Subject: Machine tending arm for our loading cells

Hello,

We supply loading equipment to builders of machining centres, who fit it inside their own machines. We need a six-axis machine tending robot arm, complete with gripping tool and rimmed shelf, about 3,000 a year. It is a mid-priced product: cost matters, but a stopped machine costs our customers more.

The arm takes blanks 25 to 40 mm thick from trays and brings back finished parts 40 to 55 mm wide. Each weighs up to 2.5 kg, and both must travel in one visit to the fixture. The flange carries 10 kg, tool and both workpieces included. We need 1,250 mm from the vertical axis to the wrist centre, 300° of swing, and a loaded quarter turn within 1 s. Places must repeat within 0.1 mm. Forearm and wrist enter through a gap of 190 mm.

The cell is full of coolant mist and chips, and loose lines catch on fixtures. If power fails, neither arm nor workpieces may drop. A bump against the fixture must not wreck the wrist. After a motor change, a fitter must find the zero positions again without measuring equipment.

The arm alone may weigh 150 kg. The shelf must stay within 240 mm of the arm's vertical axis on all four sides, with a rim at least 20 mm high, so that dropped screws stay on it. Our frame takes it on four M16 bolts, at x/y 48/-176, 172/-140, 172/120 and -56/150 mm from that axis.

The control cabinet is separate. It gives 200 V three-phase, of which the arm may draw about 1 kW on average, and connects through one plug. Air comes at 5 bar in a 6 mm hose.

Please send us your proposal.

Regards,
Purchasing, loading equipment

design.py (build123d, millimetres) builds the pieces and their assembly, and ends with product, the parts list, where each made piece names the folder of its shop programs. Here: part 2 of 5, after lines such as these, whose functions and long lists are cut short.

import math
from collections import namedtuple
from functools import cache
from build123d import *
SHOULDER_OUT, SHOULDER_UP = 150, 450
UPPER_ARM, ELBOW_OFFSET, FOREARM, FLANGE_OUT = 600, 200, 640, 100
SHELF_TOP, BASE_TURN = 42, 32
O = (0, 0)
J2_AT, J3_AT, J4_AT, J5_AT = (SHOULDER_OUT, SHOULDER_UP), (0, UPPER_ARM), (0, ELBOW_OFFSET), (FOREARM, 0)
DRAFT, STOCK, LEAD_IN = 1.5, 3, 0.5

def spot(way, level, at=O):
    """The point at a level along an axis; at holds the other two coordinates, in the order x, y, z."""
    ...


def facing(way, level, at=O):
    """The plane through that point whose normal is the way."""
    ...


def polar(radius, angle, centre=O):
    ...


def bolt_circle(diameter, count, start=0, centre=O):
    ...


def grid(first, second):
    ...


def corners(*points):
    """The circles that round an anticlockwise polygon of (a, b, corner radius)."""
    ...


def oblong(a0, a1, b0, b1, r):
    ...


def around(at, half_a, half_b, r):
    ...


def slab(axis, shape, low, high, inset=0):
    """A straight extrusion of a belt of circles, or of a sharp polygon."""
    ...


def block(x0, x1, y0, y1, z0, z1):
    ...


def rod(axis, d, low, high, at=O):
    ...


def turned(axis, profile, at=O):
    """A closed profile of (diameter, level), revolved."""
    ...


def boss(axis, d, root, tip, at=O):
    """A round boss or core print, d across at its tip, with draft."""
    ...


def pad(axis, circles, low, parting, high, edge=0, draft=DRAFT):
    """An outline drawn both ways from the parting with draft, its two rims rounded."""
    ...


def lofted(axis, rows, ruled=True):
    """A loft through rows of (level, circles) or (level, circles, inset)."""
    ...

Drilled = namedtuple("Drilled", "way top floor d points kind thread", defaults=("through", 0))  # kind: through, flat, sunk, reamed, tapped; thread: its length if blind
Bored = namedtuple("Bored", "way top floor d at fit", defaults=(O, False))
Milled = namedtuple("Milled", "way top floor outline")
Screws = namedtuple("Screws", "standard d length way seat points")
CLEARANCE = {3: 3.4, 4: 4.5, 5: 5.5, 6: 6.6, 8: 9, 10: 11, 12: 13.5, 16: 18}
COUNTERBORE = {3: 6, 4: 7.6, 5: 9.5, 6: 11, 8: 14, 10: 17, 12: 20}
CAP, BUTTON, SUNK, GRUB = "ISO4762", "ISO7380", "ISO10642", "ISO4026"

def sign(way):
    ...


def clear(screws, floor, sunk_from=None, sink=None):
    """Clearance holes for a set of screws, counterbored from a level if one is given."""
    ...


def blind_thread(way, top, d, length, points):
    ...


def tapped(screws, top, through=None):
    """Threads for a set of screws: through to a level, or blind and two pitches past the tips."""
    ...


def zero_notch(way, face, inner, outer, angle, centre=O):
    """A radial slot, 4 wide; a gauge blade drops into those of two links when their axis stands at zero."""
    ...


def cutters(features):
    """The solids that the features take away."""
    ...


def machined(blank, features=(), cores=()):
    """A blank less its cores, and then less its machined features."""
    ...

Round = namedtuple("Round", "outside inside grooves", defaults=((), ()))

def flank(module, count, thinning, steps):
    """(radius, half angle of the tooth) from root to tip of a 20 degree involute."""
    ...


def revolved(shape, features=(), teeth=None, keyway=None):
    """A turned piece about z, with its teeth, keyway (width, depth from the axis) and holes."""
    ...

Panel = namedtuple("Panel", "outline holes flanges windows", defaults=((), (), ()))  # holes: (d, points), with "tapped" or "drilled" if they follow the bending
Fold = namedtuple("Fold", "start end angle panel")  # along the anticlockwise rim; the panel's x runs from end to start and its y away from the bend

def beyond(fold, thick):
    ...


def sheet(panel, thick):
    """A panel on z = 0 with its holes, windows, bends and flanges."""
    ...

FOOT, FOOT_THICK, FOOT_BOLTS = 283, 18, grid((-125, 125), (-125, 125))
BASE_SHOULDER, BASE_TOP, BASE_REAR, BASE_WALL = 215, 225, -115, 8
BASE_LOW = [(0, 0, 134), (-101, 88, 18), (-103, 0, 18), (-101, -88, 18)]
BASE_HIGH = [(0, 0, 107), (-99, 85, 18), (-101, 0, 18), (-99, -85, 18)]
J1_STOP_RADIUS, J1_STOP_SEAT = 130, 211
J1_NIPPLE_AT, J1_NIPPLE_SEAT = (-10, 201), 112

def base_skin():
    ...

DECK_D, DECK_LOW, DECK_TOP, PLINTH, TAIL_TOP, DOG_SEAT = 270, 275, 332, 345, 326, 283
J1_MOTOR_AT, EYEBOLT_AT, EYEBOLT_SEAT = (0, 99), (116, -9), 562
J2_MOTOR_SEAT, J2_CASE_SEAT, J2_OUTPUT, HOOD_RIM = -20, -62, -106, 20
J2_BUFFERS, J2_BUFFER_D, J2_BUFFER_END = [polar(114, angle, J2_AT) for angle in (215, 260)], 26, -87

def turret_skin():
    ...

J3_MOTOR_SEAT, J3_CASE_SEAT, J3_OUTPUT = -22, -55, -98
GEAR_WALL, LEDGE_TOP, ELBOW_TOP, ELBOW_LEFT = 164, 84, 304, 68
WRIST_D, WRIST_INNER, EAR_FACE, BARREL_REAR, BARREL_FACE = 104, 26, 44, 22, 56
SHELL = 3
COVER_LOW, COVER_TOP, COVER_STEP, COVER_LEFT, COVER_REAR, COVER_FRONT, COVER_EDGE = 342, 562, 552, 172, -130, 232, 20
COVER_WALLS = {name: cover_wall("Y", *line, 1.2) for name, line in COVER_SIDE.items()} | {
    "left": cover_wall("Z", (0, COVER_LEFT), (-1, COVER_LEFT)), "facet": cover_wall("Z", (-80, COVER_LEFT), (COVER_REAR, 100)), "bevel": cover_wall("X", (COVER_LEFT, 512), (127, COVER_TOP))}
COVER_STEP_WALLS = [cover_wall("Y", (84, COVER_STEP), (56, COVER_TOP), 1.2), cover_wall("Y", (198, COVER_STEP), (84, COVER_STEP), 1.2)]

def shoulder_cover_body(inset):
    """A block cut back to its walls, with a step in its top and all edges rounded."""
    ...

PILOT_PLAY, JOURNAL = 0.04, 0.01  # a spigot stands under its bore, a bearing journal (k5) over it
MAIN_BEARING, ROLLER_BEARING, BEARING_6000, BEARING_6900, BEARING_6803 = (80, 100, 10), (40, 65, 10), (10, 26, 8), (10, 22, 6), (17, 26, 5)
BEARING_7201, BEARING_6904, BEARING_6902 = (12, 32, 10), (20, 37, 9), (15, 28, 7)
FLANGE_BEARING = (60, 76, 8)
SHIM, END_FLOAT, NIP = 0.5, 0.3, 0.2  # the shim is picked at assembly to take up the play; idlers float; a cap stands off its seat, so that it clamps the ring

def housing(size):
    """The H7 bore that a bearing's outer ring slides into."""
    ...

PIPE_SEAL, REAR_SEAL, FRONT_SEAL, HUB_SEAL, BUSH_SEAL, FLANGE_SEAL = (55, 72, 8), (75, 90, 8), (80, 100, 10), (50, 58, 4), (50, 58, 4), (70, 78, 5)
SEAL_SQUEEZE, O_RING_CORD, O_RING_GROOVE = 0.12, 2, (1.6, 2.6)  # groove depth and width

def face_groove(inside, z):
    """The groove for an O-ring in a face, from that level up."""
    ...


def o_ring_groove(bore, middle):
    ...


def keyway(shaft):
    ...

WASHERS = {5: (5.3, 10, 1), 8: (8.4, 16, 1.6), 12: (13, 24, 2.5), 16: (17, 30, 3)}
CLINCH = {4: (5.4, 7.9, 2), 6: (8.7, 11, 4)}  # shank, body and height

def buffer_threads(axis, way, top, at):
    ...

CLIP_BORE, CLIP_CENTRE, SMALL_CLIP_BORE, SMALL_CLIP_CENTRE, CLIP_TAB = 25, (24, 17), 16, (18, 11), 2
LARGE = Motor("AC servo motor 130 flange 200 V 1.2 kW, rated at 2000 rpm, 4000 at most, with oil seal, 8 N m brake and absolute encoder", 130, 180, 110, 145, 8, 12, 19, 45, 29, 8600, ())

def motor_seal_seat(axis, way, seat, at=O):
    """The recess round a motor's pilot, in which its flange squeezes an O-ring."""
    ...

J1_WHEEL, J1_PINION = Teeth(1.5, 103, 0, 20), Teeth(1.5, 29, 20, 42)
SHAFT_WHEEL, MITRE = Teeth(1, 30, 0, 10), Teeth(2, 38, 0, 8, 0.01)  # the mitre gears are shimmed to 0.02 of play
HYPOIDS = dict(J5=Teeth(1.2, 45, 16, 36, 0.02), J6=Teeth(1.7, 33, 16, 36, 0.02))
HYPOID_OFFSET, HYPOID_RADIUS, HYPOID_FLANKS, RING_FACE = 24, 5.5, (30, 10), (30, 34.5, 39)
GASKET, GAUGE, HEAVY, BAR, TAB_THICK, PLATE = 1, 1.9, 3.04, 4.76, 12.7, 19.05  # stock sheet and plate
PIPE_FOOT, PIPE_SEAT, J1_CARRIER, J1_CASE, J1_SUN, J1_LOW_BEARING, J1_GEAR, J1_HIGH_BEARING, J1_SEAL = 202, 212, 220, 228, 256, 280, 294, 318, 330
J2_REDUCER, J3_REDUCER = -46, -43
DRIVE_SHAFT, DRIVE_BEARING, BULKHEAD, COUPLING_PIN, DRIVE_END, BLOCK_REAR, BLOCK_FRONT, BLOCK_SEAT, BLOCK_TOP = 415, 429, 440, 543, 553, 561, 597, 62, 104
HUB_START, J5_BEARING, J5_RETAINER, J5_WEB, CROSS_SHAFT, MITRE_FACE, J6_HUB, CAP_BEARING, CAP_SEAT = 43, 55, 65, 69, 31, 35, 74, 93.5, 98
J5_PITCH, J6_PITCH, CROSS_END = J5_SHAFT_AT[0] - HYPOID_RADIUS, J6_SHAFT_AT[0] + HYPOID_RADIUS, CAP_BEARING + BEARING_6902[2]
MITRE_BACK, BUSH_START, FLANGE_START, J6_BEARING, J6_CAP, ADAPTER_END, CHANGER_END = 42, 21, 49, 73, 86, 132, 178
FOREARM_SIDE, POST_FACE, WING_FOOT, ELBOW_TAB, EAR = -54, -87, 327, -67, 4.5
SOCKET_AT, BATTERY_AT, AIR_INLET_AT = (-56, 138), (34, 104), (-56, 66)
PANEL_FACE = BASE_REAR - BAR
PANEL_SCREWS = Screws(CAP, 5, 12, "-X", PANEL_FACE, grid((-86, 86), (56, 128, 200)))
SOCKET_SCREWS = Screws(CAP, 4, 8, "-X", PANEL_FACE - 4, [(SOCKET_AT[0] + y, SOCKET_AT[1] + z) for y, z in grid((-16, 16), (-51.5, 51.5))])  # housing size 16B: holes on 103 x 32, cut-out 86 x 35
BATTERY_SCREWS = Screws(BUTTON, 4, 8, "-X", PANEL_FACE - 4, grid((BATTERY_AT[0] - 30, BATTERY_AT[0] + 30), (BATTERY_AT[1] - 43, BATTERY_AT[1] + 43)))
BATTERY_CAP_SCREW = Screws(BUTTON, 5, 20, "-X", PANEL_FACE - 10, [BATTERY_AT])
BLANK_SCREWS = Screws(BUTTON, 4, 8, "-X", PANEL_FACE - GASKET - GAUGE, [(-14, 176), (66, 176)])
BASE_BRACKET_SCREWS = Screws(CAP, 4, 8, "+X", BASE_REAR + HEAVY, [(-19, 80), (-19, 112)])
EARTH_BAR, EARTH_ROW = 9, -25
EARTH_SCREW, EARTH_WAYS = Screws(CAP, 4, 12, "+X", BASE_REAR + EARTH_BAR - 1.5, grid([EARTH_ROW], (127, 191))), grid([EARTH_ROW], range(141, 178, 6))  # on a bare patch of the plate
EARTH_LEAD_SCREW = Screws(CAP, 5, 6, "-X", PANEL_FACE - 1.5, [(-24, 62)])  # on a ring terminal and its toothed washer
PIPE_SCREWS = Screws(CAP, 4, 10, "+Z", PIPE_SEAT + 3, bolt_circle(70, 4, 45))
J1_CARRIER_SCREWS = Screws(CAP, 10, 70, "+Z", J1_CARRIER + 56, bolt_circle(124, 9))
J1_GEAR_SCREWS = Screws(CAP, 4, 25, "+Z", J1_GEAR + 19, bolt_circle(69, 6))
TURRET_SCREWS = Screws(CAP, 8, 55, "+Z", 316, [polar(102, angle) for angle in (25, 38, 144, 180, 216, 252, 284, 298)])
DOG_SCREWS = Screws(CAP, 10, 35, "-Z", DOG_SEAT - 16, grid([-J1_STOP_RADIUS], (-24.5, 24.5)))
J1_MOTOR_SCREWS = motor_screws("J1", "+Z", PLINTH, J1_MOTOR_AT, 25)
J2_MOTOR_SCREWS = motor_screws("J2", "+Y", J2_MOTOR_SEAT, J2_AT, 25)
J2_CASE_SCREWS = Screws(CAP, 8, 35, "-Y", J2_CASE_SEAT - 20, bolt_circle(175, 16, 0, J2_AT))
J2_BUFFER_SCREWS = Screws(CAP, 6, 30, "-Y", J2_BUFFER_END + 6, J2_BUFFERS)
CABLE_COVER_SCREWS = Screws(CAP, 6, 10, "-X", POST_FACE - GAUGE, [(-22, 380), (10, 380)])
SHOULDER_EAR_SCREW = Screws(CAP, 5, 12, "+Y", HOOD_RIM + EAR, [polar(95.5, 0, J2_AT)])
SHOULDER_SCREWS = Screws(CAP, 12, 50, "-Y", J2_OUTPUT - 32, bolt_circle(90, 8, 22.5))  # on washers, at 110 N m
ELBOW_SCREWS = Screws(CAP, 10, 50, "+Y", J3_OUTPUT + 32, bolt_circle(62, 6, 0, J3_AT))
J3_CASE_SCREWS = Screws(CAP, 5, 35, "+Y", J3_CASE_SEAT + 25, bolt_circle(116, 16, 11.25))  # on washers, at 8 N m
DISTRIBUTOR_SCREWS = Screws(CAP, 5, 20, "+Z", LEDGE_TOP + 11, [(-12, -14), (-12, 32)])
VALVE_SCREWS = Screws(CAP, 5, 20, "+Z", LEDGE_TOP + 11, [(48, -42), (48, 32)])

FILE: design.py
HUB_SCREWS = Screws(SUNK, 4, 12, "+Y", EAR_FACE + 5, bolt_circle(93, 9, 60)[:7])  # none stands over the bore of the barrel
J5_RING_SCREWS = Screws(CAP, 4, 10, "+Y", J5_WEB, bolt_circle(32, 8))
END_WASHER = (6.4, 18, 1.6)
J6_RING_SCREW = Screws(BUTTON, 6, 12, "+Y", CROSS_END + END_WASHER[2], [O])
CROSS_SCREWS = Screws(SUNK, 4, 10, "-Z", CROSS_SHAFT, bolt_circle(31, 6))
MITRE_SCREWS = Screws(CAP, 3, 12, "-X", FLANGE_START - 5, bolt_circle(52, 8))
J6_CAP_SCREWS = Screws(CAP, 4, 40, "+X", J6_CAP + 3, bolt_circle(88, 6, 30))
# The hollow tool flange has a spigot of 70 h8 and a dowel hole of 5 H7; ISO 9409-1 has no size this small with such a bore.
FLANGE_SCREWS, FLANGE_DOWEL = Screws(CAP, 5, 16, "+X", FLANGE_OUT + 8, bolt_circle(60, 4, 45)), [(0, 30)]
CHANGER_SCREWS = Screws(CAP, 5, 16, "+X", ADAPTER_END + 5, [polar(32, angle) for angle in (15, 90, 165, 200, 340)])
PORT_BLOCK_SCREWS = Screws(CAP, 4, 20, "+Y", 61, grid([141], (-7, 7)))
WEDGE_SCREWS = Screws(CAP, 5, 20, "+X", CHANGER_END + 10, [(34, -18), (14, 18), (-34, 18), (-14, -18)])
GRIPPER_SCREWS = Screws(CAP, 5, 40, "+X", 32, [(-15, -16), (15, 16)])
FINGER_SCREWS = Screws(CAP, 4, 16, "+X", 55, [(0, 11), (0, 19)])
JAW_BAR_SCREWS, PAD_SCREW = Screws(BUTTON, 5, 16, "+Z", 44, grid([82], (-14, 14))), Screws(BUTTON, 5, 14, "+Z", 0, [O])
GREASE_PLUG = Screws(CAP, 6, 6, "+Z", 0, [O])
J5_BUFFER_AT, J5_SHOULDER = (579, 0), 29.5  # a flat shoulder of the wrist housing meets the buffer squarely at 142 degrees
BRACKET_SCREWS = Screws(CAP, 5, 12, "+Z", HEAVY, [(-32, 0), (-14, 0)])
CLIP_SCREW = Screws(CAP, 6, 10, "+Z", CLIP_TAB, [O])
WING_FOOT_SCREWS = Screws(CAP, 5, 10, "+Z", GAUGE, [(7, 10), (18, 10)])
COVER_SCREW = Screws(BUTTON, 4, 8, "+Z", GAUGE + SHELL, [O])


def under_washers(screws):
    """The same set, seated on the face that its washers lie on."""
    return screws._replace(seat=screws.seat - sign(screws.way) * WASHERS[screws.d][2])


def seen_from(screws, way, level, centre=O):
    """A set of screws in the coordinates of a round piece that stands at that level and points that way."""
    plane = facing(way, level, centre)
    points = [plane.to_local_coords(spot(screws.way, screws.seat, at)) for at in screws.points]
    return screws._replace(way="+Z" if screws.way == way else "-Z", seat=round(points[0].Z, 3), points=[(p.X, p.Y) for p in points])


# ---------------------------------------------------------------- bought reducers and gear sets
J1_CASE_CUTS = tapped(seen_from(TURRET_SCREWS, "+Z", J1_CASE), DECK_LOW - J1_CASE, 29)
J1_SUN_CUTS = tapped(seen_from(J1_GEAR_SCREWS, "+Z", J1_SUN), 40)
J2_CARRIER_CUTS = tapped(seen_from(SHOULDER_SCREWS, "-Y", J2_REDUCER), J2_REDUCER - J2_OUTPUT)
J3_CASE_CUTS = tapped(seen_from(J3_CASE_SCREWS, "-Y", J3_REDUCER), J3_REDUCER - J3_CASE_SEAT)
J1_PILOT, J2_PILOT, J3_PILOT, J1_CARRIER_D, J2_CARRIER_D, J3_CARRIER_D = 190, 160, 106, 150, 126, 90
J1_O_RING, J2_O_RING, J3_O_RING, PIPE_O_RING = 54, 8, 6, 5
CARRIER_RINGS, RING_MIDDLE = dict(J1=139, J2=50, J3=80), O_RING_GROOVE[0] / 2  # inside diameters


def make_j1_reducer_case():
    return revolved(Round([(196, 29), (218, 47), (J1_PILOT - PILOT_PLAY, 60)], [(J1_CARRIER_D + 0.1, 12), (170.2, 48), (J1_CARRIER_D + 0.1, 60)], [o_ring_groove(J1_PILOT, J1_O_RING)]), J1_CASE_CUTS)


def make_j1_reducer_carrier():
    d = J1_CARRIER_D - PILOT_PLAY
    blank = revolved(Round([(d, 20.1), (170, 55.9), (d, 70)], [(58, 35), (74, 56), (94, 60), (housing(MAIN_BEARING), 70)]))
    return machined(blank, clear(seen_from(J1_CARRIER_SCREWS, "+Z", J1_CARRIER), 0, 70), [face_groove(CARRIER_RINGS["J1"], 0)])


def make_j1_sun_gear():
    return revolved(Round([(73, 22), (MAIN_BEARING[0] + JOURNAL, 34), (86 - PILOT_PLAY, 40)], [(58, 40)]), J1_SUN_CUTS)


def make_j2_reducer_case():
    return revolved(Round([(J2_PILOT - PILOT_PLAY, 16), (190, 36), (158, 54)], [(J2_CARRIER_D + 0.1, 10), (142.2, 44), (J2_CARRIER_D + 0.1, 54)], [o_ring_groove(J2_PILOT, J2_O_RING)]),
                    clear(seen_from(J2_CASE_SCREWS, "-Y", J2_REDUCER, J2_AT), 16))


def make_j2_reducer_carrier():
    d = J2_CARRIER_D - PILOT_PLAY
    return machined(revolved(Round([(d, 10.1), (142, 43.9), (d, 60)], [(32, 60)])), J2_CARRIER_CUTS, [face_groove(CARRIER_RINGS["J2"], 60 - O_RING_GROOVE[0])])


def make_j3_reducer_case():
    return revolved(Round([(J3_PILOT - PILOT_PLAY, 12), (126, 36), (116, 50)], [(J3_CARRIER_D + 0.1, 14), (102.2, 40), (J3_CARRIER_D + 0.1, 50)], [o_ring_groove(J3_PILOT, J3_O_RING)]), J3_CASE_CUTS)


def make_j3_reducer_carrier():
    d = J3_CARRIER_D - PILOT_PLAY
    return machined(revolved(Round([(d, 14.1), (102, 39.9), (d, 55)], [(27, 55)])), clear(seen_from(ELBOW_SCREWS, "-Y", J3_REDUCER, J3_AT), 55, 0), [face_groove(CARRIER_RINGS["J3"], 55 - O_RING_GROOVE[0])])


def make_input_gear(motor):
    """The reducer's input gear, in the coordinates of its motor."""
    width, depth = keyway(motor.shaft)
    with BuildPart() as gear:
        add(turned("Z", [(motor.shaft, 6), (motor.shaft + 12, 6), (motor.shaft + 12, motor.reach + 10), (CLEARANCE[5], motor.reach + 10), (CLEARANCE[5], motor.reach), (motor.shaft, motor.reach)]))
        add(block(0, depth, -width / 2, width / 2, 6, motor.reach), mode=Mode.SUBTRACT)
    return gear.part


def thread_flank(teeth, side, radius):
    """How far flank 0 or 1 of a hypoid pinion lies from the middle of its thread."""
    return (1 - 2 * side) * (math.pi * teeth.module / 4 + (HYPOID_RADIUS - radius) * math.tan(math.radians(HYPOID_FLANKS[side])))


def make_hypoid_pinion(teeth):
    """z runs back from the J5 axis: thread, collar, journal, nut thread and tail."""
    lead, root, tip, length = math.pi * teeth.module, HYPOID_RADIUS - 1.25 * teeth.module, HYPOID_RADIUS + teeth.module, teeth.end - teeth.start
    front, rear, tail = (FOREARM - x for x in (BLOCK_FRONT, BLOCK_REAR, DRIVE_END))
    on_end = lambda radius, along: Vector(*polar(radius, 360 * (teeth.start - along) / lead), teeth.start)
    first, second = ([on_end(r, thread_flank(teeth, side, r)) for r in [root + (tip - root) * k / 6 for k in range(7)]] for side in (0, 1))
    section = Wire([Edge.make_spline(first), Edge.make_three_point_arc(first[-1], on_end(tip, 0), second[-1]), Edge.make_spline(second[::-1]), Edge.make_three_point_arc(second[0], on_end(root, lead / 2), first[0])])
    with BuildPart() as pinion:
        add(turned("Z", [(0, teeth.end), (15, teeth.end), (17, front - 4), (17, front), (12 + JOURNAL, front), (12 + JOURNAL, rear - 2), (12, rear - 1), (12, tail), (10, tail), (10, tail + 19.5), (9, tail + 20), (0, tail + 20)]))
        add(rod("X", 3, -6, 6, (0, FOREARM - COUPLING_PIN)), mode=Mode.SUBTRACT)
        add(Solid.extrude_linear_with_rotation(Face(section), (0, 0, teeth.start), (0, 0, length), 360 * length / lead), clean=False)
    return pinion.part


def ring_flank(teeth, side, radius, height):
    """The angle of a ring's flank at a radius and a height over the pitch plane: the furthest that the thread sweeps there."""
    depth, angles = HYPOID_RADIUS - height, []
    reach = math.sqrt((HYPOID_RADIUS + 1.3 * teeth.module) ** 2 - depth ** 2)
    for aside in [reach * k / 40 for k in range(-40, 31)]:
        along = math.sqrt(radius ** 2 - (HYPOID_OFFSET + aside) ** 2)
        turn = 2 * (along - thread_flank(teeth, side, math.hypot(aside, depth))) / teeth.module - math.atan2(aside, depth)
        angles.append(math.atan2(HYPOID_OFFSET + aside, along) + turn / teeth.count)
    return math.degrees((min, max)[side](angles) + (side - 0.5) * teeth.thinning / radius)


def hypoid_ring(teeth, blank):
    """A blank with its teeth: the pitch plane is z = 0, and the pinion lies along x."""
    sections = []
    for height in (-1.25 * teeth.module, 0, teeth.module):
        a, b = ([Vector(*polar(r, ring_flank(teeth, side, r, height) - side * 360 / teeth.count), height) for r in RING_FACE] for side in (0, 1))
        sections.append(Wire([Edge.make_three_point_arc(*a), Edge.make_line(a[2], b[2]), Edge.make_three_point_arc(*b[::-1]), Edge.make_line(b[0], a[0])]))
    with BuildPart() as ring:
        add(blank)
        with PolarLocations(0, teeth.count):
            add(Solid.make_loft(sections, ruled=True), clean=False)
    return ring.part


def ring_rim(teeth, back):
    return [(2 * RING_FACE[2] + 0.5, back), (2 * RING_FACE[2] + 0.5, -1.2 * teeth.module), (44, -1.2 * teeth.module)]


def make_j5_ring_gear():
    teeth, stem, web = HYPOIDS["J5"], J5_RETAINER + SHIM - J5_PITCH, J5_WEB - J5_PITCH
    return hypoid_ring(teeth, machined(turned("Z", [(24, stem), (47, stem), (47, -6), *ring_rim(teeth, -6), (41, web), (24, web)]), clear(seen_from(J5_RING_SCREWS, "+Y", J5_PITCH), stem)))


PULLER_HOLES = bolt_circle(51, 2, 90)  # two M4 screws lift the bearing cap and the J6 ring out, to change the shim
J6_RING_CUTS = [Drilled("-Z", -6.5, 0, 4, PULLER_HOLES, "tapped")]


def make_j6_ring_gear():
    teeth, (width, depth), nose, hub = HYPOIDS["J6"], keyway(17), J6_PITCH - CAP_BEARING + SHIM, J6_PITCH - J6_HUB
    blank = turned("Z", [(17, nose), (23, nose), (23, -0.5), (37, -0.5), (37, -6.5), *ring_rim(teeth, -6.5), (44, 4), (30, 4), (30, hub), (17, hub)])
    return hypoid_ring(teeth, machined(blank, J6_RING_CUTS, [block(-depth, depth, -width / 2, width / 2, nose, hub)]))


@cache
def mitre_teeth():
    """The toothed rim of a straight mitre gear whose cone has its apex on the origin."""
    radius = MITRE.module * MITRE.count / 2
    cone = radius * math.sqrt(2)
    toe = 1 - MITRE.end / cone
    heel = [(r / math.sqrt(2), half * math.sqrt(2), 2 * radius - r / math.sqrt(2)) for r, half in flank(MITRE.module, MITRE.count * math.sqrt(2), MITRE.thinning, 6)]
    gap = [Vector(*polar(r, a), z) for r, a, z in heel] + [Vector(*polar(heel[-1][0] + 0.5, 180 / MITRE.count), heel[-1][2] - 0.5)] + [Vector(*polar(r, 360 / MITRE.count - a), z) for r, a, z in heel[::-1]]
    middle = Vector(*polar(1, 180 / MITRE.count), 1).normalized()
    r, _, z = heel[-1]
    with BuildPart() as rim:
        add(turned("Z", [(0, MITRE_FACE), (2 * (2 * radius * toe - MITRE_FACE), MITRE_FACE), (2 * r * toe, z * toe), (2 * r, z), (2 * (2 * radius - MITRE_BACK), MITRE_BACK), (0, MITRE_BACK)]))
        with PolarLocations(0, MITRE.count):
            add(Solid.make_loft([Wire.make_polygon([p * (reach / p.dot(middle)) for p in gap]) for reach in (cone * toe - 1, cone + 1)], ruled=True), mode=Mode.SUBTRACT, clean=False)
    return rim.part


DRIVING_MITRE_CUTS = tapped(CROSS_SCREWS, MITRE_FACE, MITRE_BACK)


def make_driving_mitre_gear():
    return machined([mitre_teeth(), rod("Z", 26, MITRE_BACK - 1, HUB_START - SHIM)], DRIVING_MITRE_CUTS, [rod("Z", BEARING_6904[0] + 2 * JOURNAL, 30, 50)])


def make_hollow_mitre_gear():
    return machined([mitre_teeth(), rod("Z", 67, MITRE_BACK - 1, J6_BEARING - SHIM)], clear(seen_from(MITRE_SCREWS, "+X", 0), FLANGE_START),
                    [rod("Z", WRIST_BORE, 30, 50), rod("Z", BUSH_SEAL[1], 30, MITRE_SCREWS.seat), rod("Z", FLANGE_BEARING[0] + 0.02, FLANGE_START - 0.5, 80)])


# ---------------------------------------------------------------- bought fittings and tooling
HOOD_PEGS = grid((-30, 30), [28])


def make_supply_socket():
    """A heavy-duty bulkhead housing with its insert: the flange lies on z = 0."""
    with BuildPart() as socket:
        for y, z in HOOD_PEGS:
            add([block(-26, 26, y - 7, y + 7, 5, 9), block(-26, -24, y - 7, y + 7, 5, z + 6), block(24, 26, y - 7, y + 7, 5, z + 6)])
            add([rod("X", 7.1, -27, 27, (y, z)), slab("X", [(y - 3.1, 10), (y + 3.1, 10), (y + 3.1, z + 3), (y + 4.5, z + 6), (y - 4.5, z + 6), (y - 3.1, z + 3)], -27, 27)], mode=Mode.SUBTRACT)
        add([slab("Z", oblong(-21.5, 21.5, -58.5, 58.5, 4), 0, 4), slab("Z", oblong(-21, 21, -47, 47, 5), 4, 24, 0.1), block(-16, 16, -42, 42, -16, 0)])
    return machined(socket.part, clear(seen_from(SOCKET_SCREWS, "-X", PANEL_FACE, SOCKET_AT), 0))


def make_supply_hood():
    with BuildPart() as hood:
        add(lofted("Z", [(20, oblong(-23, 23, -50, 50, 7)), (34, oblong(-23, 23, -50, 50, 7)), (36, oblong(-21, 21, -48, 48, 6)), (88, oblong(-20, 20, -44, 44, 6)), (92, oblong(-17, 17, -41, 41, 3))]))
        add(turned("Z", [(0, 90), (34, 90), (34, 98), (30, 98), (30, 102), (34, 102), (34, 112), (28, 116), (0, 116)]))  # gland
        add([rod("X", 7, -28, 28, peg) for peg in HOOD_PEGS])
        add(slab("Z", oblong(-21, 21, -47, 47, 5), 19, 24), mode=Mode.SUBTRACT)
    return hood.part


def make_earth_bar():
    top, (_, low), (_, high) = BASE_REAR + EARTH_BAR, *EARTH_SCREW.points
    return machined(block(BASE_REAR, top, EARTH_ROW - EARTH_BAR / 2, EARTH_ROW + EARTH_BAR / 2, low - 5, high + 5), [*clear(EARTH_SCREW, BASE_REAR, top), Drilled("+X", top, BASE_REAR + 1, 3.5, EARTH_WAYS)])


CELL_D, CELL_LENGTH, CELL_FLOOR, CELLS = 34.2, 61.5, -58, grid((-17.8, 17.8), (-17.8, 17.8))
BATTERY_BOX_CUTS = tapped(seen_from(BATTERY_CAP_SCREW, "-X", PANEL_FACE, BATTERY_AT), 0)


def make_battery_box():
    return machined([slab("Z", oblong(-40, 40, -49, 49, 4), 0, 4), slab("Z", oblong(-37, 37, -37, 37, 8), CELL_FLOOR - 3, 0)],
                    [*clear(seen_from(BATTERY_SCREWS, "-X", PANEL_FACE, BATTERY_AT), 0), *BATTERY_BOX_CUTS, Drilled("+Z", 4, CELL_FLOOR, CELL_D + 0.4, CELLS), Milled("+Z", 4, 0, oblong(-36, 36, -36, 36, 8))])


def make_battery_cap():
    return machined([slab("Z", oblong(-39, 39, -38, 38, 4), 4, 10), slab("Z", oblong(-36, 36, -36, 36, 8), 0.5, 4)], [Drilled("-Z", 0, CELL_FLOOR + CELL_LENGTH, CELL_D + 0.4, CELLS), Drilled("+Z", 10, 0, CLEARANCE[5], [O])])


def make_cell():
    return machined(turned("Z", [(0, 0), (CELL_D, 0), (CELL_D, CELL_LENGTH - 1.5), (9, CELL_LENGTH - 1.5), (9, CELL_LENGTH), (0, CELL_LENGTH)]))


def make_air_inlet():
    with BuildPart() as inlet:
        add(turned("Z", [(4, -16), (10, -16), (10, -12), (12, -12), (12, 0), (13, 0), (13, 20), (10, 20), (10, 24), (4, 24)]))
        with BuildSketch():
            RegularPolygon(8, 6, major_radius=False)
            Circle(2, mode=Mode.SUBTRACT)
        extrude(amount=6)
    return inlet.part


def make_thin_nut():
    with BuildPart() as nut:
        with BuildSketch():
            RegularPolygon(9, 6, major_radius=False)
            Circle(6, mode=Mode.SUBTRACT)
        extrude(amount=6)
    return nut.part


def make_tie_mount():
    """A saddle on a stud: the bundle lies along y, and the tie passes under the bridge."""
    with BuildPart() as mount:
        Box(12, 14, 7, align=(Align.CENTER, Align.CENTER, Align.MIN))
        with Locations((0, 0, 3.5)):
            Box(12, 6, 2.5, mode=Mode.SUBTRACT)
        add(rod("Z", 5, -8, 0))
    return mount.part


HOSE_POST, CLIP_SPACER, POST_STUD = 60, 25, 9


def standoff_cuts(length):
    return tapped(CLIP_SCREW._replace(seat=length + CLIP_TAB), length)


def make_standoff(length):
    with BuildPart() as standoff:
        with BuildSketch():
            RegularPolygon(5, 6, major_radius=False)
        extrude(amount=length)
        add(rod("Z", 6, -POST_STUD, 0))
    return machined(standoff.part, standoff_cuts(length))


CONDUIT_D, WRIST_BORE = 46, 46
CONDUIT_BORE, CONDUIT_SOCKET, FITTING_THREAD, FITTING_STUD, FITTING_LENGTH, CUFF_DEPTH = 56, 52, 40, 17, 22, 6


def make_conduit_fitting():
    """It is swaged on the conduit's rear end; its shoulder lies on z = 0, and a ring nut holds it in the motor plate."""
    return machined(turned("Z", [(35, -FITTING_STUD), (FITTING_THREAD, -FITTING_STUD), (FITTING_THREAD, 0), (52, 0), (52, FITTING_LENGTH), (CONDUIT_D + 4, FITTING_LENGTH),
                                 (CONDUIT_D, FITTING_LENGTH - 5), (CONDUIT_D, 4), (33, 4), (33, 2 - FITTING_STUD)]))


def make_fitting_nut():
    with BuildPart() as nut:
        with BuildSketch():
            RegularPolygon(23, 6, major_radius=False, rotation=15)
            Circle(FITTING_THREAD / 2, mode=Mode.SUBTRACT)
        extrude(amount=5)
    return nut.part


def make_conduit_cuff():
    """The rubber end that is moulded on the conduit; its neck is pushed into the wrist bush, which starts on z = 0."""
    return machined(turned("Z", [(CONDUIT_D + 1, -CUFF_DEPTH), (50, -CUFF_DEPTH), (50, 0), (WRIST_BORE, 0), (WRIST_BORE, 15), (WRIST_BORE - 2, 17), (40, 17), (40, -2), (CONDUIT_D, -2)]))


ADAPTER_BORE, HAND_BUNDLE = 24, 10
WINDOW_SIZE, WINDOW_FACE = (15, 9, 7), 37  # half width, half length and corner


def make_hose_grommet():
    """It fills the adapter's window and grips the lines there."""
    return machined(slab("Z", around(O, *WINDOW_SIZE), 0, 6), cores=[turned("Z", [(0, 0), (HAND_BUNDLE + 3, 0), (HAND_BUNDLE, 2), (HAND_BUNDLE, 4), (HAND_BUNDLE + 3, 6), (0, 6)])])


PIPE_BORE, PIPE_LENGTH = 48, 138


def make_pipe_bush():
    """It lines an end of the cable pipe."""
    with BuildPart() as bush:
        add(turned("Z", [(44, -10), (PIPE_BORE - 1, -10), (PIPE_BORE, -9), (PIPE_BORE, 0), (53, 0), (53, 3), (44, 3)]))
        fillet(bush.edges().group_by(Axis.Z)[-1].sort_by(SortBy.LENGTH)[0], 2.5)
    return bush.part


SPRING_WIRE, SPRING_COIL, SPRING_TURNS, SPRING_FREE, SPRING_FITTED = 1.25, 6.3, 10.5, 25, 20  # 58 N as fitted


def make_scissor_spring():
    with BuildPart() as spring:
        with BuildLine():
            coil = Helix((SPRING_FITTED - SPRING_WIRE) / SPRING_TURNS, SPRING_FITTED - SPRING_WIRE, SPRING_COIL / 2, (0, 0, (SPRING_WIRE - SPRING_FITTED) / 2))
        with BuildSketch(Plane(coil @ 0, z_dir=coil % 0)):
            Circle(SPRING_WIRE / 2)
        sweep(is_frenet=True)
    return spring.part


DISTRIBUTOR_TOP, USED_PORTS, SPARE_PORTS, TRUNK_PORT = 18, grid((-28, 4), (64, 42)), grid((-28, 4), (20, -2)), (-8, -58)


def make_distributor():
    with BuildPart() as box:
        add(slab("Z", oblong(-42, 18, -77, 77, 4), 0, DISTRIBUTOR_TOP))
        chamfer(box.edges().group_by(Axis.Z)[-1], 2)
    return machined(box.part, [*clear(seen_from(DISTRIBUTOR_SCREWS, "+Z", LEDGE_TOP), 0, DISTRIBUTOR_TOP), Drilled("+Z", DISTRIBUTOR_TOP, 9, 12, USED_PORTS + SPARE_PORTS), Drilled("+Z", DISTRIBUTOR_TOP, 9, 23, [TRUNK_PORT])])


PLUG_LENGTH, TRUNK_LENGTH = 52, 72


def make_sensor_plug():
    return machined(turned("Z", [(0, -8), (12, -8), (12, 0), (15, 0), (15, 10), (19, 12), (19, 38), (15, 42), (15, 50), (10, PLUG_LENGTH), (0, PLUG_LENGTH)]))


def make_port_cap():
    return machined(turned("Z", [(0, -6), (12, -6), (12, 0), (15, 0), (15, 3), (13, 4), (0, 4)]))


def make_trunk_plug():
    ribs = [(d, z + rise) for z in range(46, 70, 6) for d, rise in ((22, 0), (22, 3), (18, 3), (18, 6))]
    return machined(turned("Z", [(0, -8), (23, -8), (23, 0), (28, 0), (28, 16), (25, 16), (25, 44), *ribs, (14, TRUNK_LENGTH), (0, TRUNK_LENGTH)]))


VALVE_TOP, VALVES = 56, (-17, 7)


def make_valve_block():
    """Two double-solenoid 5/2 valves on a manifold; they keep their place when the outputs switch off."""
    with BuildPart() as valves:
        add(block(26, 70, -49, 39, 0, 11))
        add(block(26, 70, -33, 23, 11, 20))
        for y in VALVES:
            add(block(22, 74, y - 10, y + 10, 20, 46))
            add([rod("Z", 10, 46, VALVE_TOP, (x, y)) for x in (28, 46, 60)])
    return machined(valves.part, clear(seen_from(VALVE_SCREWS, "+Z", LEDGE_TOP), 0))


COUPLING_RIM, COUPLING_STROKE, COUPLING_FLAT, PORT_FACE = 161, 5, 50, 26
PORT_BLOCK_THREADS = tapped(PORT_BLOCK_SCREWS, COUPLING_FLAT)
COUPLING_CUTS = [Drilled("+X", CHANGER_END, ADAPTER_END, COUNTERBORE[5], CHANGER_SCREWS.points), *tapped(WEDGE_SCREWS, CHANGER_END)]


def make_overload_coupling():
    """The housing of the overload coupling, with a seat on its side for the port block."""
    floor, lip = COUPLING_RIM - 6 - COUPLING_STROKE, COUPLING_RIM - 3
    with BuildPart() as unit:
        add(turned("X", [(0, ADAPTER_END - 3), (ADAPTER_BORE - PILOT_PLAY, ADAPTER_END - 3), (ADAPTER_BORE - PILOT_PLAY, ADAPTER_END), (94, ADAPTER_END), (98, ADAPTER_END + 2), (98, COUPLING_RIM - 1), (96, COUPLING_RIM),
                         (88.1, COUPLING_RIM), (88.1, lip), (92.1, lip), (92.1, floor), (0, floor)]))
        add(block(ADAPTER_END + 2, COUPLING_RIM - 1, 47, COUPLING_FLAT, -13, 13))
    return machined(unit.part, clear(CHANGER_SCREWS, ADAPTER_END, floor) + PORT_BLOCK_THREADS)


def make_port_block():
    """It passes air and signals on to the grippers; its head holds two spare sockets under caps."""
    with BuildPart() as ports:
        add(slab("Z", corners((124, COUPLING_FLAT, 3), (166, COUPLING_FLAT, 3), (166, 66, 4), (146, 72, 6), (137, 90, 5), (116, 86, 5)), -PORT_FACE, PORT_FACE))
        chamfer(ports.edges().group_by(Axis.Z)[0] + ports.edges().group_by(Axis.Z)[-1], 1.5)
        with Locations(*[Pos(125, 84, z) * Rot(0, 0, 45) for z in (-13, 13)]):
            add(turned("Y", [(0, -2), (15, -2), (15, 13), (11, 14), (9, 21), (0, 21)]))
    return machined(ports.part, clear(PORT_BLOCK_SCREWS, COUPLING_FLAT, 92))


def make_overload_plate():
    """Springs hold its collar against the housing's lip; a crash pushes it in, which opens the trip contact."""
    return machined([rod("X", 92, COUPLING_RIM - 6, COUPLING_RIM - 3), rod("X", 88, COUPLING_RIM - 3, CHANGER_END)], COUPLING_CUTS)


JAW_STROKE, JAW_FACE, JAW_FROM, JAW_TO = 5, 47, 7, 33
JAW_SECTION = [(31, -9), (37, -9), (37, -7), (JAW_FACE, -7), (JAW_FACE, 7), (37, 7), (37, 9), (31, 9)]
JAW_CUTS = tapped(FINGER_SCREWS, JAW_FACE)
GRIPPER_HALF, GRIPPER_PORTS = 36, [(9, -14), (24, 14)]
GRIPPER_CUTS = [blind_thread("+Y", GRIPPER_HALF, 5, 5, GRIPPER_PORTS)]


def make_gripper():
    way = [(30.95, -9.05), (37.05, -9.05), (37.05, -7.05), (46, -7.05), (46, 7.05), (37.05, 7.05), (37.05, 9.05), (30.95, 9.05)]
    with BuildPart() as body:
        add(slab("Y", corners((0, -28, 1), (18, -28, 2), (26, -42, 2), (45, -42, 1), (45, 42, 1), (26, 42, 2), (18, 28, 2), (0, 28, 1)), -GRIPPER_HALF, GRIPPER_HALF))
        add([block(30, 43, *sorted((hand * GRIPPER_HALF, hand * (GRIPPER_HALF + 10))), -38, -20) for hand in (-1, 1)])  # sensor brackets
        add([slab("Z", way, hand * (JAW_FROM - JAW_STROKE), hand * (JAW_TO + JAW_STROKE)) for hand in (-1, 1)], mode=Mode.SUBTRACT)
    return machined(body.part, clear(GRIPPER_SCREWS, 0, 45) + GRIPPER_CUTS)


THROTTLE_OUTLET = (18, 0, 9)


def make_throttle():
    """A banjo with a needle on top, and a push-in outlet along x."""
    with BuildPart() as valve:
        add(turned("Z", [(0, -4), (5, -4), (5, 0), (8, 0), (8, 3), (10, 3), (10, 15), (8, 15), (8, 18), (4, 18), (4, 21), (7, 21), (7, 25), (0, 25)]))
        add(rod("X", 9, 0, THROTTLE_OUTLET[0], THROTTLE_OUTLET[1:]))
    return valve.part


def make_gripper_jaw():
    return machined(slab("Z", JAW_SECTION, JAW_FROM, JAW_TO), JAW_CUTS)


# ---------------------------------------------------------------- shelf
SHELF_BEND, RIM_HEIGHT, RIM_TOP, SHELF_FRONT = 6, 44.45, 27, -200
SHELF_CORNERS = [(-10, 210), (-212, 80), (-212, 0), (-156, -86), (-108, -108), (-108, SHELF_FRONT), (212, SHELF_FRONT), (212, 210)]
SHELF_OUTLINE = corners(*[(x, y, SHELF_BEND + BAR * (k == 4)) for k, (x, y) in enumerate(SHELF_CORNERS)])
SHELF_PLATE = Panel(SHELF_OUTLINE, [(16, [tuple(Vector(*at).rotate(Axis.Z, BASE_TURN))[:2] for at in FOOT_BOLTS], "tapped"), (20, [(48, -176), (172, -140), (172, 120), (-56, 150)])])
SHELF_TAB = Panel(oblong(24, 74, -SHELF_TOP, RIM_TOP, 1))
RIM_SEAM = 100


def make_shelf_plate():
    return sheet(SHELF_PLATE, PLATE)


def make_shelf_rim():
    with BuildPart() as rim:
        add(slab("Z", SHELF_OUTLINE, RIM_TOP - RIM_HEIGHT, RIM_TOP, -BAR))
        add(slab("Z", SHELF_OUTLINE, RIM_TOP - RIM_HEIGHT, RIM_TOP), mode=Mode.SUBTRACT)
        add(block(RIM_SEAM - 1, RIM_SEAM + 1, 200, 220, -50, 50), mode=Mode.SUBTRACT)  # the seam, drawn open as it is before welding
    return rim.part


def make_shelf_tab():
    return sheet(SHELF_TAB, TAB_THICK)


# ---------------------------------------------------------------- base
BASE_CEILING = 192
BASE_WINDOW = corners((0, 52, 30), (78, 55, 6), (78, 197, 4), (0, 199.5, 30), (-78, 197, 4), (-78, 55, 6))

BASE_CUTS = [
    Milled("-Z", -6, 0, oblong(-150, 150, -150, 150, 26)),
    Milled("+Z", BASE_TOP + 6, BASE_TOP, oblong(-100, 100, -100, 100, 90)),
    Bored("+Z", BASE_TOP, J1_CARRIER, J1_CARRIER_D, fit=True), Bored("+Z", J1_CARRIER, PIPE_SEAT, 84), Bored("+Z", PIPE_SEAT, BASE_CEILING - 2, 55, fit=True),
    *tapped(J1_CARRIER_SCREWS, J1_CARRIER), *tapped(PIPE_SCREWS, PIPE_SEAT),
    Milled("+Z", J1_CARRIER, J1_CARRIER - 3, [(J1_NIPPLE_AT[0], y, 4) for y in (36, 61)]), Drilled("+Z", J1_CARRIER - 3, J1_NIPPLE_AT[1] - 3.5, 6, [(J1_NIPPLE_AT[0], 61)], "flat"),  # grease way under the reducer
    zero_notch("+Z", BASE_TOP, 82, 95, -90),
    Drilled("-Z", 0, FOOT_THICK, CLEARANCE[16], FOOT_BOLTS),
    Bored("+Z", J1_STOP_SEAT + 4, J1_STOP_SEAT, 48, (J1_STOP_RADIUS, 0)), buffer_threads("J1", "+Z", J1_STOP_SEAT, (J1_STOP_RADIUS, 0)),
    Milled("-X", BASE_REAR - 7, BASE_REAR + GASKET, oblong(-115, 115, 42, 225, 10)), *tapped(PANEL_SCREWS, BASE_REAR + GASKET),
]
FOOT_SEATS = Drilled("+Z", FOOT_THICK + 4, FOOT_THICK, 38, FOOT_BOLTS, "flat")
TRANSPORT_ROWS, BASE_PLUGS = [(123, 76), (114.5, 140)], Screws(GRUB, 10, 10, "+X", 0, [(-16, 0), (16, 0)])  # set screws shut the threads once the lifting bracket is off
TRANSPORT_HOLES = Drilled("+X", 128, 102, BASE_PLUGS.d, [(y, z) for y, _ in BASE_PLUGS.points for _, z in TRANSPORT_ROWS], "tapped")
J1_GREASE_WAY = Drilled("+Y", J1_NIPPLE_SEAT, 61, 6, [J1_NIPPLE_AT], "tapped", 8)
J1_GREASE_RIB = [(J1_NIPPLE_AT[0] + x, z) for x, z in ((-8, BASE_CEILING), (8, BASE_CEILING), (10, BASE_SHOULDER), (-10, BASE_SHOULDER))]  # it carries the grease way across the hollow in the roof


def base_cores():
    def room(outline):
        return [(x + 10 * (x < 0), y, r) for x, y, r in outline]
    with BuildPart() as core:
        add(lofted("Z", [(-8, room(BASE_LOW), BASE_WALL - 2), (BASE_CEILING - 5, room(BASE_HIGH), BASE_WALL - 2), (BASE_CEILING, room(BASE_HIGH), BASE_WALL + 4)]))
        add(turned("Z", [(150, BASE_CEILING - 2), (194, BASE_CEILING - 2), (190, 200), (182, 205), (158, 205), (152, 200)]))  # thins the roof outside the reducer's screws
        add(slab("Y", J1_GREASE_RIB, J1_GREASE_WAY.floor, J1_GREASE_WAY.top), mode=Mode.SUBTRACT)
        add(base_prints())
    return [core.part]


def base_prints():
    return [turned("Z", [(0, -42), (150, -40), (150, 10), (0, 10)]), turned("Z", [(0, 180), (48, 180), (48, PIPE_SEAT + STOCK), (76, PIPE_SEAT + STOCK), (78, J1_CARRIER + STOCK), (142, J1_CARRIER + STOCK), (142, 261), (0, 263)]), lofted("X", [(-94, BASE_WINDOW), (-140, BASE_WINDOW)])]


def make_base():
    return machined(base_skin(), [*BASE_CUTS, FOOT_SEATS, TRANSPORT_HOLES, J1_GREASE_WAY], base_cores())


def holes_for(*sets):
    return [(CLEARANCE[screws.d], screws.points) for screws in sets]


def threads_for(*sets):
    return [(screws.d, screws.points, "tapped") for screws in sets]


CONNECTOR_PLATE = Panel(oblong(-95, 95, 46, 209, 6), [*holes_for(PANEL_SCREWS), *threads_for(SOCKET_SCREWS, BATTERY_SCREWS, BLANK_SCREWS, BASE_BRACKET_SCREWS, EARTH_SCREW, EARTH_LEAD_SCREW), (12.5, [AIR_INLET_AT])],
                        windows=[around(SOCKET_AT, 17.5, 43, 1), around(BATTERY_AT, 37.5, 37.5, 8), oblong(-4, 56, 166, 186, 3)])
BLANKING_PLATE = Panel(oblong(-22, 74, 159, 193, 3), holes_for(BLANK_SCREWS))
BLANKING_GASKET = BLANKING_PLATE._replace(windows=CONNECTOR_PLATE.windows[2:])
CONNECTOR_GASKET = Panel(CONNECTOR_PLATE.outline, holes_for(PANEL_SCREWS), windows=[oblong(-79, 79, 53, 199, 6)])
BASE_BRACKET = Panel([(-27.5, 74), (-12, 74), (-12, 118), (-27.5, 118)], holes_for(BASE_BRACKET_SCREWS),
                     [Fold((-27.5, 118), (-27.5, 74), 90, Panel([(0, 0), (44, 0), (44, 125), (20, 125)], [(CLINCH[6][0], [(32, 113)], "drilled")]))])
CLIP_BRACKET = Panel([(-40, -12), (0, -12), (0, 12), (-40, 12)], holes_for(BRACKET_SCREWS), [Fold((0, -12), (0, 12), 90, Panel([(0, 0), (24, 0), (24, 46), (20, 50), (4, 50), (0, 46)], [(CLINCH[6][0], [(12, 20)], "drilled")]))])


def make_connector_plate():
    return sheet(CONNECTOR_PLATE, BAR)


def make_blanking_plate():
    return sheet(BLANKING_PLATE, GAUGE)


def make_connector_gasket():
    return sheet(CONNECTOR_GASKET, GASKET)


def make_blanking_gasket():
    return sheet(BLANKING_GASKET, GASKET)


def make_base_bracket():
    return sheet(BASE_BRACKET, HEAVY)


def make_turret_bracket():
    return sheet(CLIP_BRACKET, HEAVY)


# ---------------------------------------------------------------- J1 drive
CABLE_PIPE = Round([(55 - PILOT_PLAY, 10), (80, 13), (55, PIPE_LENGTH)], [(PIPE_BORE, PIPE_LENGTH)], [o_ring_groove(55, PIPE_O_RING)])
CABLE_PIPE_CUTS = [Drilled("-Z", 10, 13, CLEARANCE[4], PIPE_SCREWS.points)]
CENTRE_GEAR = Round([(157.5, 20), (86, 24), (MAIN_BEARING[0] + JOURNAL, 34)], [(86, 2), (58, 34)])
CENTRE_GEAR_CUTS = [*clear(seen_from(J1_GEAR_SCREWS, "+Z", J1_GEAR), 2, 34), Drilled("+Z", 20, -0.5, 24, bolt_circle(116, 8), "flat")]
J1_PINION_BLANK, J1_PINION_START = Round([(32, 20), (46.5, 42)], [(19, 42)]), 10
J1_PINION_CUTS = [Drilled("-X", -16, -8, 6, [(0, 10)], "tapped")]


def make_cable_pipe():
    return revolved(CABLE_PIPE, CABLE_PIPE_CUTS)


def make_centre_gear():
    return revolved(CENTRE_GEAR, CENTRE_GEAR_CUTS, J1_WHEEL)


def make_j1_pinion():
    return revolved(J1_PINION_BLANK, J1_PINION_CUTS, J1_PINION, keyway(19))


# ---------------------------------------------------------------- turret and its covers
COVER_RIM = [(-170, 102), (-47, HOOD_RIM), (300, HOOD_RIM)]  # the parting, seen from above
# The closing plate stands just inside that rim: its wing runs back from the bend, and its brow forward.
WING_ANGLE = math.degrees(math.atan2(COVER_RIM[0][1] - HOOD_RIM, COVER_RIM[1][0] - COVER_RIM[0][0]))
BROW_LOW, BROW_HIGH, BROW_LENGTH = 501, 555, 152
WING_PLACE = Pos(COVER_RIM[1][0], HOOD_RIM) * Rot(0, 0, -WING_ANGLE) * Pos(0, 0.5 + GAUGE) * Rot(90, 0, 0)
BROW_BEND = Fold((-3, BROW_LOW), (-3, BROW_HIGH), -WING_ANGLE, None)
BROW_PLACE = WING_PLACE * beyond(BROW_BEND, GAUGE)


def wall_line(place, wall):
    """On a panel of the closing plate: the way out to a wall of the shoulder cover, how far out a flange that lies on that wall begins to bend, and by what angle."""
    inside = Plane(place.inverse() * wall.offset(-SHELL).location)
    normal, out = inside.z_dir, Vector(inside.z_dir.X, inside.z_dir.Y)
    return out.normalized(), (normal.dot(inside.origin) + (normal.Z - 2) * GAUGE) / out.length, math.degrees(math.acos(normal.Z))


def nut_flange(place, wall, start, end, hole):
    """A flange on that wall, between the points next to start and end, with a clinch nut for a screw of the cover."""
    out, reach, angle = wall_line(place, wall)
    start, end = (tuple(Vector(at) + out * (reach - out.dot(Vector(at))))[:2] for at in (start, end))
    width, length = math.dist(start, end), hole[1] + 7
    return Fold(start, end, -angle, Panel([(0, 0), (width, 0), (width, length - 4), (width - 3, length), (3, length), (0, length - 4)], [(CLINCH[4][0], [hole], "drilled")]))


def hole_in(fold, thick):
    return beyond(fold, thick) * Pos(*fold.panel.holes[0][1][0])


WING_FLANGES = [nut_flange(WING_PLACE, COVER_WALLS["slope"], (-22, 548), (-83, 508), (30, 11)), nut_flange(WING_PLACE, COVER_WALLS["rear"], (-92, 492), (-92, 392), (9, 9))]
BROW_FLANGES = [nut_flange(BROW_PLACE, COVER_STEP_WALLS[1], (10, BROW_LENGTH), (10, 135), (8, 8)), nut_flange(BROW_PLACE, COVER_WALLS["top"], (0, 95), (0, 12), (28, 8))]
WING_SOLE = Fold((-77, WING_FOOT + 2 * GAUGE), (-47, WING_FOOT + 2 * GAUGE), 90, Panel([(0, 0), (30, 0), (30, 14), (27, 17), (3, 17), (0, 14)], holes_for(WING_FOOT_SCREWS)))
WING_BROW = BROW_BEND._replace(panel=Panel([(0, 0), (BROW_HIGH - BROW_LOW, 0), (BROW_HIGH - BROW_LOW, 124), (30, BROW_LENGTH), *BROW_FLANGES[0][:2], (10, 128), (0, 100), *BROW_FLANGES[1][:2]], flanges=BROW_FLANGES))
CLOSING_PLATE = Panel([*WING_FLANGES[0][:2], (-90, 501), *WING_FLANGES[1][:2], (-91, 383), (-77, 346), WING_SOLE.start, WING_SOLE.end, (-47, 336), (-34, 336), (-28, 352), (-5.5, 352), (-5.5, BROW_LOW), WING_BROW.start, WING_BROW.end, (-9, BROW_HIGH)],
                      flanges=[*WING_FLANGES, WING_SOLE, WING_BROW])
WING_SOLE_PLACE = WING_PLACE * beyond(WING_SOLE, GAUGE)
COVER_SCREW_PLACES = [place * hole_in(flange, GAUGE) for place, flanges in ((WING_PLACE, WING_FLANGES), (BROW_PLACE, BROW_FLANGES)) for flange in flanges]
TURRET_BRACKET_PLACE = Pos(-8, -64, PLINTH) * Rot(0, 0, 180) * Pos(12, 0, 0)


def laid_on(place, points):
    return [tuple((place * Pos(*at)).position)[:2] for at in points]


J1_OUTLET_AT, J2_OUTLET_AT, J2_OUTLET_SEAT = (-43, -67), (SHOULDER_OUT, -30), 549
TAIL_HOLES = grid([-123], (-68, -16, 36))  # for the user's equipment
TURRET_CUTS = [
    Bored("-Z", DECK_LOW - 6, DECK_LOW, 224), Bored("-Z", DECK_LOW, 291, J1_PILOT, fit=True), Bored("-Z", 313, J1_HIGH_BEARING, 124),
    Bored("-Z", J1_HIGH_BEARING, J1_HIGH_BEARING + MAIN_BEARING[2] + SHIM, housing(MAIN_BEARING), fit=True), Bored("-Z", 328, J1_SEAL, 94), Bored("-Z", J1_SEAL, J1_SEAL + PIPE_SEAL[2], PIPE_SEAL[1], fit=True), Bored("-Z", 338, PLINTH + 6, 60),
    Milled("+Z", PLINTH + 6, PLINTH, oblong(-72, 72, 33.5, 176, 10)), Milled("+Z", PLINTH + 6, PLINTH, oblong(-68, 30, -90, -42, 10)),
    motor_seal_seat("J1", "+Z", PLINTH, J1_MOTOR_AT), Bored("+Z", PLINTH - O_RING_GROOVE[0], PLINTH - 6, LARGE.pilot, J1_MOTOR_AT, True), Bored("+Z", PLINTH - 6, 290, 50, J1_MOTOR_AT, True), *tapped(J1_MOTOR_SCREWS, PLINTH),
    Drilled("+Z", DECK_TOP + 2, TURRET_SCREWS.seat, COUNTERBORE[8], TURRET_SCREWS.points, "flat"), Drilled("-Z", DECK_LOW, TURRET_SCREWS.seat, CLEARANCE[8], TURRET_SCREWS.points),
    *tapped(BRACKET_SCREWS._replace(seat=PLINTH + HEAVY, points=laid_on(TURRET_BRACKET_PLACE, BRACKET_SCREWS.points)), PLINTH), Drilled("+Z", PLINTH, 318, 6, [J1_OUTLET_AT], "tapped"),
    Drilled("+Z", J2_OUTLET_SEAT + 4, J2_OUTLET_SEAT, 14, [J2_OUTLET_AT], "flat"), Drilled("+Z", J2_OUTLET_SEAT, 502, 6, [J2_OUTLET_AT], "tapped", 8),
    Drilled("+Z", EYEBOLT_SEAT + 3, EYEBOLT_SEAT, 25, [EYEBOLT_AT], "flat"), blind_thread("+Z", EYEBOLT_SEAT, 10, 15, [EYEBOLT_AT]),
    Milled("+Z", DECK_TOP + 2, WING_FOOT, [(*at, 13) for at in laid_on(WING_SOLE_PLACE, [(3, 7), (29, 7)])]),
    *tapped(WING_FOOT_SCREWS._replace(seat=WING_FOOT + GAUGE, points=laid_on(WING_SOLE_PLACE, WING_FOOT_SCREWS.points)), WING_FOOT),
    Bored("-Y", J2_CASE_SEAT - 4, J2_CASE_SEAT, 206, J2_AT), Bored("-Y", J2_REDUCER - 2, J2_MOTOR_SEAT + 0.5, LARGE.pilot, J2_AT), Bored("-Y", J2_CASE_SEAT, J2_REDUCER + 2, J2_PILOT, J2_AT, True), *tapped(J2_CASE_SCREWS, J2_CASE_SEAT),
    *[Bored("-Y", J2_BUFFER_END - 1, J2_CASE_SEAT, J2_BUFFER_D, point) for point in J2_BUFFERS], *tapped(J2_BUFFER_SCREWS, J2_CASE_SEAT),
    Bored("+Y", J2_MOTOR_SEAT + 16, J2_MOTOR_SEAT, 176, J2_AT), motor_seal_seat("J2", "+Y", J2_MOTOR_SEAT, J2_AT),
    Bored("+Y", J2_MOTOR_SEAT - O_RING_GROOVE[0], J2_MOTOR_SEAT - O_RING_GROOVE[0] - 1, LARGE.pilot + 0.4, J2_AT, True), *tapped(J2_MOTOR_SCREWS, J2_MOTOR_SEAT),
    Bored("+Y", HOOD_RIM + 3, HOOD_RIM, 210, J2_AT), *tapped(SHOULDER_EAR_SCREW, HOOD_RIM),
    Milled("-X", POST_FACE - 3, POST_FACE, oblong(-44, 38, 360, 402, 10)), *tapped(CABLE_COVER_SCREWS, POST_FACE),
    Milled("-Z", DECK_LOW - 6, DOG_SEAT, oblong(-156, -119, -46, 46, 10)), *tapped(DOG_SCREWS, DOG_SEAT),
    Drilled("+Z", TAIL_TOP + 6, TAIL_TOP - 2.5, 11, TAIL_HOLES, "flat"), blind_thread("+Z", TAIL_TOP - 2.5, 6, 8, TAIL_HOLES),
    zero_notch("-Z", DECK_LOW - 2, 115, 128, -90), zero_notch("-Y", J2_CASE_SEAT, 97.5, 104, 90, J2_AT),
]


def turret_prints():
    return [turned("Z", [(0, 236), (182, 238), (182, 285), (0, 285)]), turned("Z", [(0, 300), (52, 300), (52, 380), (0, 381)]), boss("Y", 177, 2, 50, J2_AT), boss("Y", 148, J2_REDUCER - 1, -90, J2_AT)]


def turret_cores():
    with BuildPart() as ring:  # hollows the deck round the pillars of its screws
        add(turned("Z", [(0, 295), (238, 295), (250, 302), (250, 313), (232, 320), (122, 320), (114, 315), (0, 315)]))
        add([rod("Z", 22, 290, 325, at) for at in TURRET_SCREWS.points[2:]], mode=Mode.SUBTRACT)
        add([slab("Z", shape, 290, 325) for shape in ([(*at, 11) for at in TURRET_SCREWS.points[:2]], oblong(-150, -110, -80, 80, 4))], mode=Mode.SUBTRACT)
        add(slab("Z", [(*at, 8) for at in laid_on(WING_SOLE_PLACE, WING_FOOT_SCREWS.points)], 309, 325), mode=Mode.SUBTRACT)
    gear_room = turned("Z", [(0, 280), (182, 280), (178, 296), (0, 296)]), turned("Z", [(0, 310), (94, 310), (92, 325), (66, 327), (64, 335), (0, 335)])
    motor_room = turned("Y", [(0, 4), (180, 4), (178, -13), (170, -17), (104, -17), (102, -50), (0, -50)], J2_AT)
    hollow = [slab("Y", [(68, 408, 6), (61, 396, 7), (72, 340, 10), (128, 340, 10), (161, 358, 6), (*J2_AT, -85)], -36, 10), slab("Y", [(78, 368, 8), (76, 341, 8), (108, 341, 8)], -52, -30)]  # lightens the root of the wall
    prints = turret_prints()
    return [machined([ring.part, *gear_room, *prints[:2]]), machined([motor_room, *hollow, *prints[2:]])]


def make_turret():
    return machined(turret_skin(), TURRET_CUTS, turret_cores())


# The loop meets the base's buffer; in a runaway its legs yield at about 25 kN, before screws or stud do, and the dog is renewed.
STOP_DOG = Panel(corners((33, 0, 1), (-33, 0, 1), (-33, -16, 1), (-15, -16, 1), (0, -76, 5), (15, -16, 1), (33, -16, 1)), windows=[corners((9, -17, 3), (-9, -17, 3), (0, -53, 2.5))])
DOG_HOLES = Drilled("+Y", 0, DOG_SCREWS.seat - DOG_SEAT, CLEARANCE[DOG_SCREWS.d], [(y, PLATE / 2) for _, y in DOG_SCREWS.points])


def make_stop_dog():
    return machined(sheet(STOP_DOG, PLATE), [DOG_HOLES])


CABLE_COVER_WIDTH, CABLE_COVER_LEAN = 62, 14
CABLE_COVER_FOOT = Fold((CABLE_COVER_WIDTH, 106), (0, 106), -CABLE_COVER_LEAN, Panel([(0, 0), (CABLE_COVER_WIDTH, 0), (CABLE_COVER_WIDTH, 32), (0, 32)], [(CLEARANCE[6], [(41 + y, 16) for y, _ in CABLE_COVER_SCREWS.points])]))
CABLE_COVER_CHEEK = Fold((CABLE_COVER_WIDTH - 3, 5), (CABLE_COVER_WIDTH - 3, 101), -90, Panel([(0, 0), (96, 0), (96, 9), (0, 32)]))  # it meets the closing plate
CABLE_COVER_BACK = Fold((0, CABLE_COVER_WIDTH), (0, 0), CABLE_COVER_LEAN - 90, Panel(
    [(0, 0), *[(CABLE_COVER_WIDTH - relief, y) for relief, y in ((0, 0), (0, 2.5), (3, 2.5), (3, 103.5), (0, 103.5))], *CABLE_COVER_FOOT[:2]], flanges=[CABLE_COVER_FOOT, CABLE_COVER_CHEEK]))
CABLE_COVER_SIDE = Fold((11, -2), (96, -2), -90, Panel([(0, 0), (85, 0), (85, 3), (99, 3), (124, 104), (124, 134), (66, 134), (66, 88), (56, 78), (24, 78), (14, 88), (14, 134), (0, 134)]))
CABLE_COVER = Panel([(0, 0), (11, 0), (11, -2), (96, -2), (96, CABLE_COVER_WIDTH), (0, CABLE_COVER_WIDTH)], flanges=[CABLE_COVER_BACK, CABLE_COVER_SIDE])
CABLE_COVER_PLACE = Location(Plane((POST_FACE, -41, 396), x_dir=(0, 1, 0), z_dir=(-1, 0, 0))) * (beyond(CABLE_COVER_BACK, GAUGE) * beyond(CABLE_COVER_FOOT, GAUGE)).inverse()


def make_cable_cover():
    return sheet(CABLE_COVER, GAUGE)


def shoulder_cover_room():
    """All that lies to the left of the cover's rim and above its drafted lower edge."""
    with BuildPart() as room:
        add(slab("Z", [*COVER_RIM, (300, 220), (-170, 220)], 300, 600))
        add(slab("X", [(0, COVER_LOW - 6), (220, COVER_LOW + 6), (220, 600), (0, 600)], -170, 300), mode=Mode.INTERSECT)
    return room.part


def shoulder_cover_outside():
    with BuildPart() as cover:
        add(shoulder_cover_body(0))
        add(pad("Y", oblong(224, 254, SHOULDER_UP - 10, SHOULDER_UP + 10, 6), HOOD_RIM, HOOD_RIM, HOOD_RIM + EAR))  # ear
        add(shoulder_cover_room(), mode=Mode.INTERSECT)
        add(cutters(clear(SHOULDER_EAR_SCREW, HOOD_RIM)), mode=Mode.SUBTRACT)
    return cover.part
